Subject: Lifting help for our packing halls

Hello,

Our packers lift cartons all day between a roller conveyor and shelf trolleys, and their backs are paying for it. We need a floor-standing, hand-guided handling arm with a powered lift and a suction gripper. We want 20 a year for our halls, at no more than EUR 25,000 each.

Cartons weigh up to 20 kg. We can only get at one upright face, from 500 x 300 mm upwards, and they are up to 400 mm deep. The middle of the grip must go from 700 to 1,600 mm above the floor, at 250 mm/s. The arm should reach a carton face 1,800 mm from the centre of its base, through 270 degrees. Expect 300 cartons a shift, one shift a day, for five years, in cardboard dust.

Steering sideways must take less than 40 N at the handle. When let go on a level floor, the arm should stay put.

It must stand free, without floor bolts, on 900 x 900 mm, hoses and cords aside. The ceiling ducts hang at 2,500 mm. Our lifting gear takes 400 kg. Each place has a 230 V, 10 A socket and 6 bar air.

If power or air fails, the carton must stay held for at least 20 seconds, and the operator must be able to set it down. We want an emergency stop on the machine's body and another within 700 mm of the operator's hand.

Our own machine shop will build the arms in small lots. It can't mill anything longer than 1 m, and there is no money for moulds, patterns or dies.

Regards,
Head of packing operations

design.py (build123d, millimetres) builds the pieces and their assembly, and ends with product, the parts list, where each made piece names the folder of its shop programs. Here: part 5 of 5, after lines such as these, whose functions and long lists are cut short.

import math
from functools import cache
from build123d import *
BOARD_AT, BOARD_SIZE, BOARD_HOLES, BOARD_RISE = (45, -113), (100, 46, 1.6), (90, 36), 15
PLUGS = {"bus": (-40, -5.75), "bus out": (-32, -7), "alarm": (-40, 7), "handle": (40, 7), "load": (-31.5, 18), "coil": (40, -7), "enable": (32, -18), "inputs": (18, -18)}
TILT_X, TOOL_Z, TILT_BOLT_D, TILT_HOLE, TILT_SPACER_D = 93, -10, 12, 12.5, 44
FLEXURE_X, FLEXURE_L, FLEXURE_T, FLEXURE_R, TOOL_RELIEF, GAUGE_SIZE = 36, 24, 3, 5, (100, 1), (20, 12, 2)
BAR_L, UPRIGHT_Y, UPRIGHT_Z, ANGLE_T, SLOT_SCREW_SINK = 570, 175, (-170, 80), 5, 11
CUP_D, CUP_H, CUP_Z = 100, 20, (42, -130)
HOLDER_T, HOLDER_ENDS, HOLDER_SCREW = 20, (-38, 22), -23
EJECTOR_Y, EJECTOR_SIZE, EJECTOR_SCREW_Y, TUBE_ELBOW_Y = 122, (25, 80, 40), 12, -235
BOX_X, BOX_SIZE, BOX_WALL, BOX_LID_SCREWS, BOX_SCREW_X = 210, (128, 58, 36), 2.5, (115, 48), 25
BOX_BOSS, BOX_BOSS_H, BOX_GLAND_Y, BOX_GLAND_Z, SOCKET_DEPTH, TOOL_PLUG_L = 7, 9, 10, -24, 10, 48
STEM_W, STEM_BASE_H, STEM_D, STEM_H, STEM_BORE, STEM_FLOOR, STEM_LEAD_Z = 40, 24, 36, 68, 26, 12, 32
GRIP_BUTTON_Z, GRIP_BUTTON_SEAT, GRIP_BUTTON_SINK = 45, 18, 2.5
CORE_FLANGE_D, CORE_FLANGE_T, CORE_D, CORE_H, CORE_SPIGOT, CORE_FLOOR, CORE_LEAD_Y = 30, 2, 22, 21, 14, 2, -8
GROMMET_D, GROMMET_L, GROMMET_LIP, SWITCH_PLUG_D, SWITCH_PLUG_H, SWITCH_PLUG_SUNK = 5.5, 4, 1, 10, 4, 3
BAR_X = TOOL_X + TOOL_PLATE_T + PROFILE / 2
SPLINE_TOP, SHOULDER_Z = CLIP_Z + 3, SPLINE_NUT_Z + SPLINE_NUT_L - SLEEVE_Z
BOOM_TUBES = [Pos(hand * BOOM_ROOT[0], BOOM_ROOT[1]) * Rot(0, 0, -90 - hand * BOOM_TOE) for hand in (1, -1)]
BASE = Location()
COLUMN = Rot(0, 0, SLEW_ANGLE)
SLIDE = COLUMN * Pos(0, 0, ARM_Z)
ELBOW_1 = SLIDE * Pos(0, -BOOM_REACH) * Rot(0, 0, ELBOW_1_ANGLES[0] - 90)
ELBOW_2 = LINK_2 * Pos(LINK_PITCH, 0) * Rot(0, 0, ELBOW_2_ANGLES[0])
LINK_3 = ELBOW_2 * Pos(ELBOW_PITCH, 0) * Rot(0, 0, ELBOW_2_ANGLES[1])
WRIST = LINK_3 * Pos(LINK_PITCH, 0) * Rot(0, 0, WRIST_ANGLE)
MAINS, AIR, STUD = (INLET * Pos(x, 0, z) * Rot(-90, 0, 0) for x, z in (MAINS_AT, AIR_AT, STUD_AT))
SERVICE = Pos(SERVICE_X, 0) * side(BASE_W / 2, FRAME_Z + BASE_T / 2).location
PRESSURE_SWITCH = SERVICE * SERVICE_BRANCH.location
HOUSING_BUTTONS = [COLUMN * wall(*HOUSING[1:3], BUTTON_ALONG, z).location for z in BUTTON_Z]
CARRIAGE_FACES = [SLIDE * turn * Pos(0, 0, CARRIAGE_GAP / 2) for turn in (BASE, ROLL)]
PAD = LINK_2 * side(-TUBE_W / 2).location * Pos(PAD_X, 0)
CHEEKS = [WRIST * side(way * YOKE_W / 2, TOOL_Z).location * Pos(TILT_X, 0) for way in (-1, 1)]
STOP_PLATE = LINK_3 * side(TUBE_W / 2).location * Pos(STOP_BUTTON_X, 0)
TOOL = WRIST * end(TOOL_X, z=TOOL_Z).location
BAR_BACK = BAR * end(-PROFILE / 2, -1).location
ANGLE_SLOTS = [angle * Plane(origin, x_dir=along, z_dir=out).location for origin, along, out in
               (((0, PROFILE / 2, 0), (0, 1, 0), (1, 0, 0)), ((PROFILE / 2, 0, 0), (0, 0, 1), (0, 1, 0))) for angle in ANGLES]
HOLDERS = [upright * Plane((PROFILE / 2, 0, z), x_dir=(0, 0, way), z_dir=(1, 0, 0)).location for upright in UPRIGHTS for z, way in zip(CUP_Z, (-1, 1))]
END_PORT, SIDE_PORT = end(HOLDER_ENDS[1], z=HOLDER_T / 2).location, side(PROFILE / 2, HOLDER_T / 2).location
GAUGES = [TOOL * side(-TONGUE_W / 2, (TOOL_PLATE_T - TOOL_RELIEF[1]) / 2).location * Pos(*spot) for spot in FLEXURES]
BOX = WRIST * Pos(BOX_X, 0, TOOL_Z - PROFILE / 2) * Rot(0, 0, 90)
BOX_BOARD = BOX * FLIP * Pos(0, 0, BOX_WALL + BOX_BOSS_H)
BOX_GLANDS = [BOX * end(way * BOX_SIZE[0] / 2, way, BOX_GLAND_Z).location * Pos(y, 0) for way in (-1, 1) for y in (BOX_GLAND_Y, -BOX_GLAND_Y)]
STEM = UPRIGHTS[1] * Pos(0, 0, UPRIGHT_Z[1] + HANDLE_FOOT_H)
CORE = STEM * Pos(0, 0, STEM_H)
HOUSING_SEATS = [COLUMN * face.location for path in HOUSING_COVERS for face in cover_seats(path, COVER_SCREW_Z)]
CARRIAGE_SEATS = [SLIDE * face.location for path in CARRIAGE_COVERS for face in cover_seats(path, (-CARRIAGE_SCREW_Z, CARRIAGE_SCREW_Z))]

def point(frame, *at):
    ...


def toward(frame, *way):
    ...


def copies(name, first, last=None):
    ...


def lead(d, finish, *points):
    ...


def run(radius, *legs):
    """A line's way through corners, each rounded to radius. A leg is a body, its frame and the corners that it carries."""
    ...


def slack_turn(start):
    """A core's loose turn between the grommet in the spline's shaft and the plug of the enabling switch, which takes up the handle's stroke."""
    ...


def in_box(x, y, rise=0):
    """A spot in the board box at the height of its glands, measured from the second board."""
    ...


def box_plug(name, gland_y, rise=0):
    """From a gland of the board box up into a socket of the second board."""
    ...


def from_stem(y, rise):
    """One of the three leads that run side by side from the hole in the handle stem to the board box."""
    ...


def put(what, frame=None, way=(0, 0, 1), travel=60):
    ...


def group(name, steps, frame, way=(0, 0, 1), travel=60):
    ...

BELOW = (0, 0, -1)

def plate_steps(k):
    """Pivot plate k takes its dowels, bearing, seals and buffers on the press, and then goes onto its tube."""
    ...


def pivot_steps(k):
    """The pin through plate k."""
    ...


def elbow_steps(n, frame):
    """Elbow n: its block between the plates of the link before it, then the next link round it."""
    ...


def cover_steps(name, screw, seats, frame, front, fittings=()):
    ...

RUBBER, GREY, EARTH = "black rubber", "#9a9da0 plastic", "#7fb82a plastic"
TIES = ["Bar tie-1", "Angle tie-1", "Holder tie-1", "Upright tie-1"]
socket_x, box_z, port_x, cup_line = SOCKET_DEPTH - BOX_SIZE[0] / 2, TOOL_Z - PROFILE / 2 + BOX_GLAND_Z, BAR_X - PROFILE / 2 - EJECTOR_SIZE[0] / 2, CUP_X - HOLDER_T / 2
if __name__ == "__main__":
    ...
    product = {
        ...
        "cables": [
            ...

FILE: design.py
            *[lead(1.2, finish, run(4, ("gripper", BOX_BOARD * Pos(0, off), in_box(socket_x, BOX_GLAND_Y), (*PLUGS["alarm"], BOARD_SIZE[2] + 1)))) for finish, off in (("#c0281e plastic", -1.25), (RUBBER, 1.25))],
            *[lead(3, RUBBER, run(12, ("gripper", WRIST, *[(x, EJECTOR_Y + off, z) for x, z in ((port_x, 34), (port_x, 52), (140, 52), (140, box_z), (BOX_X - BOX_GLAND_Y + off, box_z))]),
                                  box_plug(name, off - BOX_GLAND_Y))) for name, off in (("coil", 1.7), ("inputs", -1.7))],
            lead(2, RUBBER, run(12, ("gripper", GAUGES[1], (6, 0, GAUGE_SIZE[2]), (6, 0, 22)), ("gripper", GAUGES[0], (-6, 0, 22), (-6, 0, GAUGE_SIZE[2])))),
            lead(2, RUBBER, run(7, ("gripper", GAUGES[0], (6, 0, GAUGE_SIZE[2]), (6, 0, 23.3)), ("gripper", WRIST, (170, 108, box_z - 2.3), (BOX_X - BOX_GLAND_Y, 108, box_z - 2.3)),
                                ("gripper", BOX_BOARD, in_box(50, -BOX_GLAND_Y, 2.3), in_box(36, -BOX_GLAND_Y, 10.5), in_box(*PLUGS["load"], 10.5), (*PLUGS["load"], BOARD_SIZE[2] + 1)))),
            lead(2.5, RUBBER, run(8, ("gripper", CORE, (0, CORE_LEAD_Y, CORE_H), (0, CORE_LEAD_Y, -22)), ("gripper", STEM, (0, -1.6, STEM_LEAD_Z - 1)), *from_stem(-1.6, -1), box_plug("handle", BOX_GLAND_Y - 1.6, -1))),
            lead(3, RUBBER, run(9, ("gripper", STEM, (4, 7.5, GRIP_BUTTON_Z - 3), (6, 1.6, STEM_LEAD_Z - 1)), *from_stem(1.6, -1),
                                ("gripper", BOX_BOARD, in_box(52, BOX_GLAND_Y + 1.6, -1), in_box(44, BOX_GLAND_Y + 5, -1), in_box(28, BOX_GLAND_Y + 2, 2), in_box(*PLUGS["enable"], 4), (*PLUGS["enable"], BOARD_SIZE[2] + 1)))),
            # Enabling switch: two cores for each contact from its plug to the grommet; from there in their sheath down the hollow spline and past the board to the tool socket
            *[lead(0.8, finish, slack_turn(90 * k)) for k, finish in enumerate(("#c0281e plastic", "#27408f plastic") * 2)],
            lead(3, RUBBER, run(9, ("gripper", CORE, (0, 0, SPLINE_TOP + GROMMET_LIP)), ("gripper", STEM, (0, 0, STEM_LEAD_Z + 1.7)), *from_stem(0, 1.7),
                                             ("gripper", BOX_BOARD, in_box(50, BOX_GLAND_Y, 1.7), in_box(30, BOX_GLAND_Y, 7.5), in_box(-30, -BOX_GLAND_Y, 7.5), in_box(socket_x, -BOX_GLAND_Y, 3.5)))),

            # Vacuum: ejector to the lower cups, the near one by way of the cross bar's top slot; lower cups to the upper ones
            lead(8, RUBBER, run(26, ("gripper", WRIST, (port_x, EJECTOR_Y + 22, -36), (port_x, EJECTOR_Y + 22, CUP_Z[1]), (cup_line - 30, 85, CUP_Z[1]), (cup_line, 115, CUP_Z[1]), (cup_line, UPRIGHT_Y - 38, CUP_Z[1])))),
            lead(8, RUBBER, run(25, ("gripper", WRIST, (port_x, EJECTOR_Y + 22, 16), (port_x, EJECTOR_Y + 22, 62), (BAR_X, 205, 62), (BAR_X, 180, 5), (BAR_X, -94, 5), (BAR_X, -124, 17),
                                     (171, -154, 17), (171, -195, TOOL_Z), (171, TUBE_ELBOW_Y + 22, TOOL_Z)))),
            lead(8, RUBBER, run(26, ("gripper", WRIST, (152, TUBE_ELBOW_Y, TOOL_Z), (105, TUBE_ELBOW_Y, TOOL_Z), (105, -262, -72), (cup_line - 60, -262, -72), (cup_line, -255, CUP_Z[1]), (cup_line, -UPRIGHT_Y - 38, CUP_Z[1])))),
            *[lead(8, RUBBER, run(26, ("gripper", WRIST, (cup_line, y, CUP_Z[1] + 40), (cup_line, y, CUP_Z[0] - 40)))) for y in (UPRIGHT_Y, -UPRIGHT_Y)],
        ],
        "order": [
            put("Base frame-1"), put("Base plate-1", BASE), put(copies("Foot bush", 4), BASE, BELOW, 80),
            *[step for k in range(1, 5) for step in group(f"foot {k}", [put(f"Levelling foot-{k}"), put(f"Foot nut-{k}", BASE, travel=80)], BASE, BELOW)],
            put("Inlet bracket-1", BASE, BELOW), put(copies("Bracket screw", 2), BASE, BELOW), put(["Mains inlet-1", "Air inlet-1"], MAINS, travel=80),
            *group("inlet box", [put("Inlet box-1"), put(copies("Inlet gland nut", 2), MAINS, travel=100), put(copies("Inlet gland", 2), MAINS, BELOW)], MAINS, BELOW, 80),
            put(copies("Inlet screw", 2), MAINS), put("Air inlet nut-1", AIR, BELOW, 30), put("Mains plug-1", MAINS),
            put("Earth stud-1", STUD), put("Earth tag-1", STUD, BELOW), put("Earth washer-1", STUD, BELOW), put("Earth nut-1", STUD, BELOW),
            put(copies("Base gland", 4), BASE, BELOW), put(copies("Base gland", 5, 8), BASE),
            # The base hangs in the crane while it is fitted out from below
            put(copies("Air receiver", 2), BASE, BELOW, 140), put(copies("Receiver screw", 8), BASE, BELOW),
            *group("service unit", [put("Filter regulator-1"), put("Pressure switch-1", PRESSURE_SWITCH)], SERVICE), put(copies("Regulator screw", 2), SERVICE),
            put("Pedestal-1", BASE), put(copies("Pedestal washer", 4), BASE), put(copies("Pedestal bolt", 4), BASE), put("Stop post-1", BASE), put("Stop screw-1", BASE),
            put(["Slew outer ring-1", "Slew inner ring-1"], BASE), put(copies("Outer ring screw", 8), BASE),
            *group("floor", [put("Housing floor-1"), put(copies("Housing post", 4), COLUMN), put(copies("Post screw", 4), COLUMN, BELOW),
                             put(copies("Stop post", 2, 3), COLUMN, BELOW), put(copies("Stop screw", 2, 3), COLUMN, BELOW), put(copies("Slew buffer", 2), COLUMN, BELOW)], COLUMN),
            put(copies("Inner ring screw", 8), COLUMN), put(["Servo drive-1", "Backup supply-1", *copies("Lead clip", 2), "Earth tag-2"], COLUMN, travel=280),
            put("Earth washer-2", COLUMN), put([*copies("Unit screw", 6), "Earth screw-1"], COLUMN),
            put(["Mounting rail-1", "Terminal rail-1"], COLUMN, travel=280), put(copies("Rail screw", 4), COLUMN),
            put(["Power supply-1", "Safety relay-1", "Circuit breaker-1", "Terminal row-1"], COLUMN, travel=280), put(copies("Rail end stop", 4), COLUMN, travel=280),
            put(copies("Board standoff", 4), COLUMN), put("IO board-1", COLUMN, travel=260), put(copies("Board screw", 4), COLUMN),
            *group("lid", [
                put("Housing lid-1"), put("Lift buffer-1", COLUMN), put(["Ball screw-1", "Ball nut-1"], COLUMN, travel=200),
                *[put([f"Thrust bearing inner ring-{k}", f"Thrust bearing outer ring-{k}"], COLUMN, BELOW, 160) for k in (1, 2)],
                put("Screw locknut-1", COLUMN, BELOW, 130), put("Bearing block-1", COLUMN, BELOW, 160), put(copies("Block screw", 4), COLUMN, BELOW),
                put("Screw key-1", COLUMN, (1, 0, 0)), put("Screw pulley-1", COLUMN, BELOW, 110), put("Pulley set screw-1", COLUMN, (1, 0, 0)),
                put(copies("Screw circlip", 2), COLUMN, BELOW, 80), put("Screw key-2", COLUMN, (1, 0, 0)), put(copies("Drive standoff", 4), COLUMN, BELOW),
                *group("motor", [put(["Lift motor-1", "Motor shaft-1"]), put("Motor key-1", COLUMN, (1, 0, 0)), put("Motor pulley-1", COLUMN), put("Pulley set screw-2", COLUMN, (-1, 0, 0)),
                                 put("Drive plate-1", COLUMN), put(copies("Motor bolt", 4), COLUMN, BELOW, 160), put(copies("Motor washer", 4), COLUMN), put(copies("Motor nut", 4), COLUMN)], COLUMN, BELOW, 100),
                # The belt is endless: it is slipped over both pulleys as the drive plate is offered up
                put(copies("Drive plate screw", 4), COLUMN, BELOW), {"put": ["Lift belt-1"], "in_place": "wound"},
                put([*copies("Lead clip", 3, 4), *copies("Wire clip", 2)], COLUMN, BELOW), put(copies("Unit screw", 7, 10), COLUMN, BELOW), put("Coil pot-1", COLUMN, travel=250), put("Pot set screw-1", COLUMN, (0, 1, 0)),
                put(["Brake-1", "Brake rotor-1"], COLUMN, BELOW), put(copies("Brake screw", 3), COLUMN, BELOW, 70), put("Screw circlip-3", COLUMN, BELOW),
                put(["Lift encoder-1", "Encoder hub-1"], COLUMN, BELOW), put(copies("Encoder screw", 2), COLUMN, BELOW), put("Encoder set screw-1", COLUMN, (0, -1, 0))], COLUMN, travel=260),
            put(copies("Rod collar", 4), COLUMN), put(copies("Collar screw", 16), COLUMN), put(copies("Guide rod", 4), COLUMN),  # 80 N m, between a four-pin socket on the rod's top and a spanner on the post
            # The carriage is built aside, and rests on a block until the nut is screwed to it
            *group("carriage", [
                put("Carriage bottom plate-1"), put(copies("Carriage dowel", 5, 8), SLIDE), put("Lower switch post-1", SLIDE, BELOW), put(copies("Switch post screw", 3, 4), SLIDE),
                put("Terminal strip-1", SLIDE), put(copies("Terminal screw", 2), SLIDE), put(copies("Carriage post", 2), SLIDE),
                *[step for k in (1, 2) for step in group(f"boom {k}", [put(f"Boom tube-{k}"), put(f"Link insert-{k}", SLIDE * BOOM_TUBES[k - 1], (-1, 0, 0), 100),
                                                                       put(f"Boom insert-{k}", SLIDE * BOOM_TUBES[k - 1], (1, 0, 0), 110)], SLIDE, travel=120)],
                put(copies("Carriage screw", 11, 20), SLIDE, BELOW),
                *group("carriage top", [put("Carriage top plate-1"), put(copies("Carriage dowel", 4), SLIDE, BELOW), put("Switch post-1", SLIDE), put(copies("Switch post screw", 2), SLIDE, BELOW),
                                        put(copies("Lead clip", 5, 6), SLIDE, BELOW), put(copies("Unit screw", 11, 12), SLIDE, BELOW)], SLIDE),
                put(copies("Carriage screw", 10), SLIDE),
                *[step for k, housing in enumerate(copies("Upper bushing housing", 4) + copies("Lower bushing housing", 4))
                  for step in group(f"bushing {k + 1}", [put(housing), put(f"Ball bushing-{k + 1}", CARRIAGE_FACES[k // 4], BELOW, 90)], CARRIAGE_FACES[k // 4])],
                put(copies("Bushing screw", 16), SLIDE), put(copies("Bushing screw", 17, 32), SLIDE, BELOW),
                *[put([f"{name}-{k + 1}" for name in names], face, travel=120) for k, face in enumerate(CARRIAGE_FACES) for names in (("Limit switch", "Switch plunger"), ("Switch nut",))],
                *plate_steps(1)], SLIDE, travel=1270),
            # The nut takes its place from the screw, and is only then tightened
            {"put": copies("Nut screw", 6), "path": [[0, 0, -150], toward(SLIDE, 0, -160, 0)]},
            put(copies("Lift buffer", 2, 3), COLUMN, travel=100),
            *group("top", [put("Top plate-1"), put(copies("Rod collar", 5, 8), COLUMN, BELOW), put(copies("Collar screw", 17, 32), COLUMN, BELOW)], COLUMN, travel=80),
            put(copies("Rod screw", 4), COLUMN), put(["Top bearing inner ring-1", "Top bearing outer ring-1"], COLUMN), put("Top circlip-1", COLUMN),
            put("Bearing cap-1", COLUMN), put(copies("Cap screw", 3), COLUMN),
            *elbow_steps(1, ELBOW_1), put("Fold pad-1", PAD), put(copies("Pad screw", 2), PAD),
            *elbow_steps(2, ELBOW_2), put(copies("Blanking screw", 2), LINK_3, (0, -1, 0)),
            *group("stop", [put("Stop plate-1"), put("Emergency stop button-1", STOP_PLATE), put("Panel nut-1", STOP_PLATE, BELOW)], STOP_PLATE), put(copies("Stop plate screw", 4), STOP_PLATE),
            *group("wrist", [put("Wrist block-1"), put("Stop pin-9", WRIST), put("Stop pin-10", WRIST, BELOW),
                             put("Wrist drag spring-1", WRIST, BELOW), put("Drag washer-5", WRIST, BELOW),
                             *[step for k, cheek in enumerate(CHEEKS) for step in (put(f"Wrist cheek-{k + 1}", cheek), put([*copies("Cheek screw", 2 * k + 1, 2 * k + 2), f"Cheek blanking screw-{k + 1}"], cheek))]], WRIST, travel=130),
            *plate_steps(8), *pivot_steps(9), *pivot_steps(8), put("Pin lock screw-5", WRIST, (0, 1, 0)), put("Wrist air fitting-1", WRIST),
            *group("gripper", [
                put("Cross bar-1"),
                put([*copies("Bar nut", 2), *copies("Angle nut", 4), *copies("Small slot nut", 5)], WRIST, (0, 1, 0), 600), put("End cap-1", WRIST, (0, -1, 0)), put("End cap-2", WRIST, (0, 1, 0)),
                *group("tongue", [put("Tool plate-1"), put(copies("Strain gauge", 2), GAUGES[0]), put(copies("Tool dowel", 2), TOOL, BELOW), put("Tilt tongue-1", TOOL, BELOW), put(copies("Tool plate screw", 4), TOOL)], TOOL, BELOW),
                put(copies("Bar screw", 2), BAR_BACK), put(copies("Frame angle", 4), TOOL), put(copies("Angle screw", 4), TOOL),
                *[step for k in (1, 2) for step in group(f"upright {k}", [
                    put(f"Upright-{k}"), put([*copies("Angle nut", 2 * k + 3, 2 * k + 4), *copies("Holder nut", 2 * k - 1, 2 * k)], WRIST, travel=270),
                    put(copies("Cup holder", 2 * k - 1, 2 * k), TOOL), put(copies("Holder screw", 2 * k - 1, 2 * k), TOOL), put(copies("Suction cup", 2 * k - 1, 2 * k), TOOL),
                    *[put(f"Push fitting-{n + 1}", HOLDERS[n] * END_PORT, travel=30) for n in (2 * k - 2, 2 * k - 1)],
                    put(f"Push fitting-{k + 4}", HOLDERS[2 * k - 1] * SIDE_PORT), put(("Port plug-1", "Vacuum gauge-1")[k - 1], HOLDERS[2 * k - 2] * SIDE_PORT)], TOOL)],
                *[put(f"Angle screw-{k + 1}", ANGLE_SLOTS[k], travel=30) for k in range(4, 8)], put("Upright cap-1", WRIST),
                put(["Vacuum ejector-1", "Tube elbow-1"], BAR_BACK), put([*copies("Ejector screw", 2), "Tube elbow screw-1"], BAR_BACK),
                *group("box", [put("Board box-1"), put(copies("Gland nut", 4), BOX, BELOW), put(["Tool socket-1", "Sounder-1"], BOX, (-1, 0, 0)), put(copies("Box gland", 2), BOX, (1, 0, 0))], BOX, BELOW),
                put(copies("Box screw", 2), BOX, BELOW), put("IO board-2", BOX, BELOW), put(copies("Tapping screw", 4), BOX, BELOW), put("Box lid-1", BOX, BELOW), put(copies("Tapping screw", 5, 8), BOX, BELOW),
                put("Handle foot-1", STEM), put("Blanking screw-3", STEM, (0, -1, 0)), put("Handle stem-1", STEM), put("Stem screw-1", STEM, travel=150), put("Vacuum button-1", STEM, (0, 1, 0)),
                *group("handle", [
                    put("Handle core-1"), put("Handle force sensor-1", CORE), put("Handle spring-1", CORE), put(["Spline shaft-1", "Spline nut-1"], CORE, travel=80),
                    put("Handle spring-2", CORE), put("Spline washer-1", CORE), put("Spline clip-1", CORE, (-1, 0, 0)), put("Spline grommet-1", CORE),
                    put("Handle sleeve-1", CORE, travel=110), put("Spline set screw-1", CORE, (-1, 0, 0)), put("Travel screw-1", CORE, (1, 0, 0)), put("Handle grip-1", CORE, travel=110),
                    # The switch is plugged in with the cap off, and the spare cable is drawn down through the grommet as the cap goes on
                    *group("cap", [put("Handle cap-1"), put("Enabling switch-1", CORE), put("Panel nut-4", CORE, BELOW), put("Switch plug-1", CORE, BELOW)], CORE), put("Handle cap screw-1", CORE, (-1, 0, 0))], CORE),
                put("Core screw-1", CORE, (-1, 0, 0)), {"put": TIES, "in_place": "tied"}], TOOL, travel=100),
            put(copies("Tilt spacer", 2), WRIST, travel=80), put("Tilt washer-1", CHEEKS[0]), put("Tilt bolt-1", CHEEKS[0], travel=140), put("Tilt washer-2", CHEEKS[1], travel=30), put("Tilt nut-1", CHEEKS[1], travel=30),
            put("Tool plug-1", BOX_GLANDS[0], travel=20),
            *cover_steps("Carriage", "Carriage cover screw", CARRIAGE_SEATS, SLIDE, (0, 0, 1)),
            *cover_steps("Housing", "Housing cover screw", HOUSING_SEATS, COLUMN, (0, -1, 0),
                         [put(["Emergency stop button-2", "Reset button-1"], HOUSING_BUTTONS[0]), put(copies("Panel nut", 2, 3), HOUSING_BUTTONS[0], BELOW)]),
        ],
        "show": [
            {"move": {"handle": 2, "lift": 450}, "seconds": 1.4},
            {"move": {"handle": 0, "slew": -45, "elbow 1 inner": -25, "elbow 1 outer": -45, "elbow 2 inner": 25, "elbow 2 outer": 70, "wrist": -65}, "seconds": 1.8},
            {"move": {"handle": -2, "lift": -200}, "seconds": 1.4},
            {"move": {"handle": 0, "lift": 0, "slew": 0, "elbow 1 inner": 0, "elbow 1 outer": 0, "elbow 2 inner": 0, "elbow 2 outer": 0, "wrist": 0}, "seconds": 1.8},
        ],
        "spec": {"grams": 300000, "volts": 230, "watts": 850,
                 "flows": [{"of": "air", "bar": -0.6, "in": point(HOLDERS[1], 0, 0, HOLDER_T + 10), "out": point(HOLDERS[1] * SIDE_PORT, 0, 0, 12), "bore": 5}]},
    }
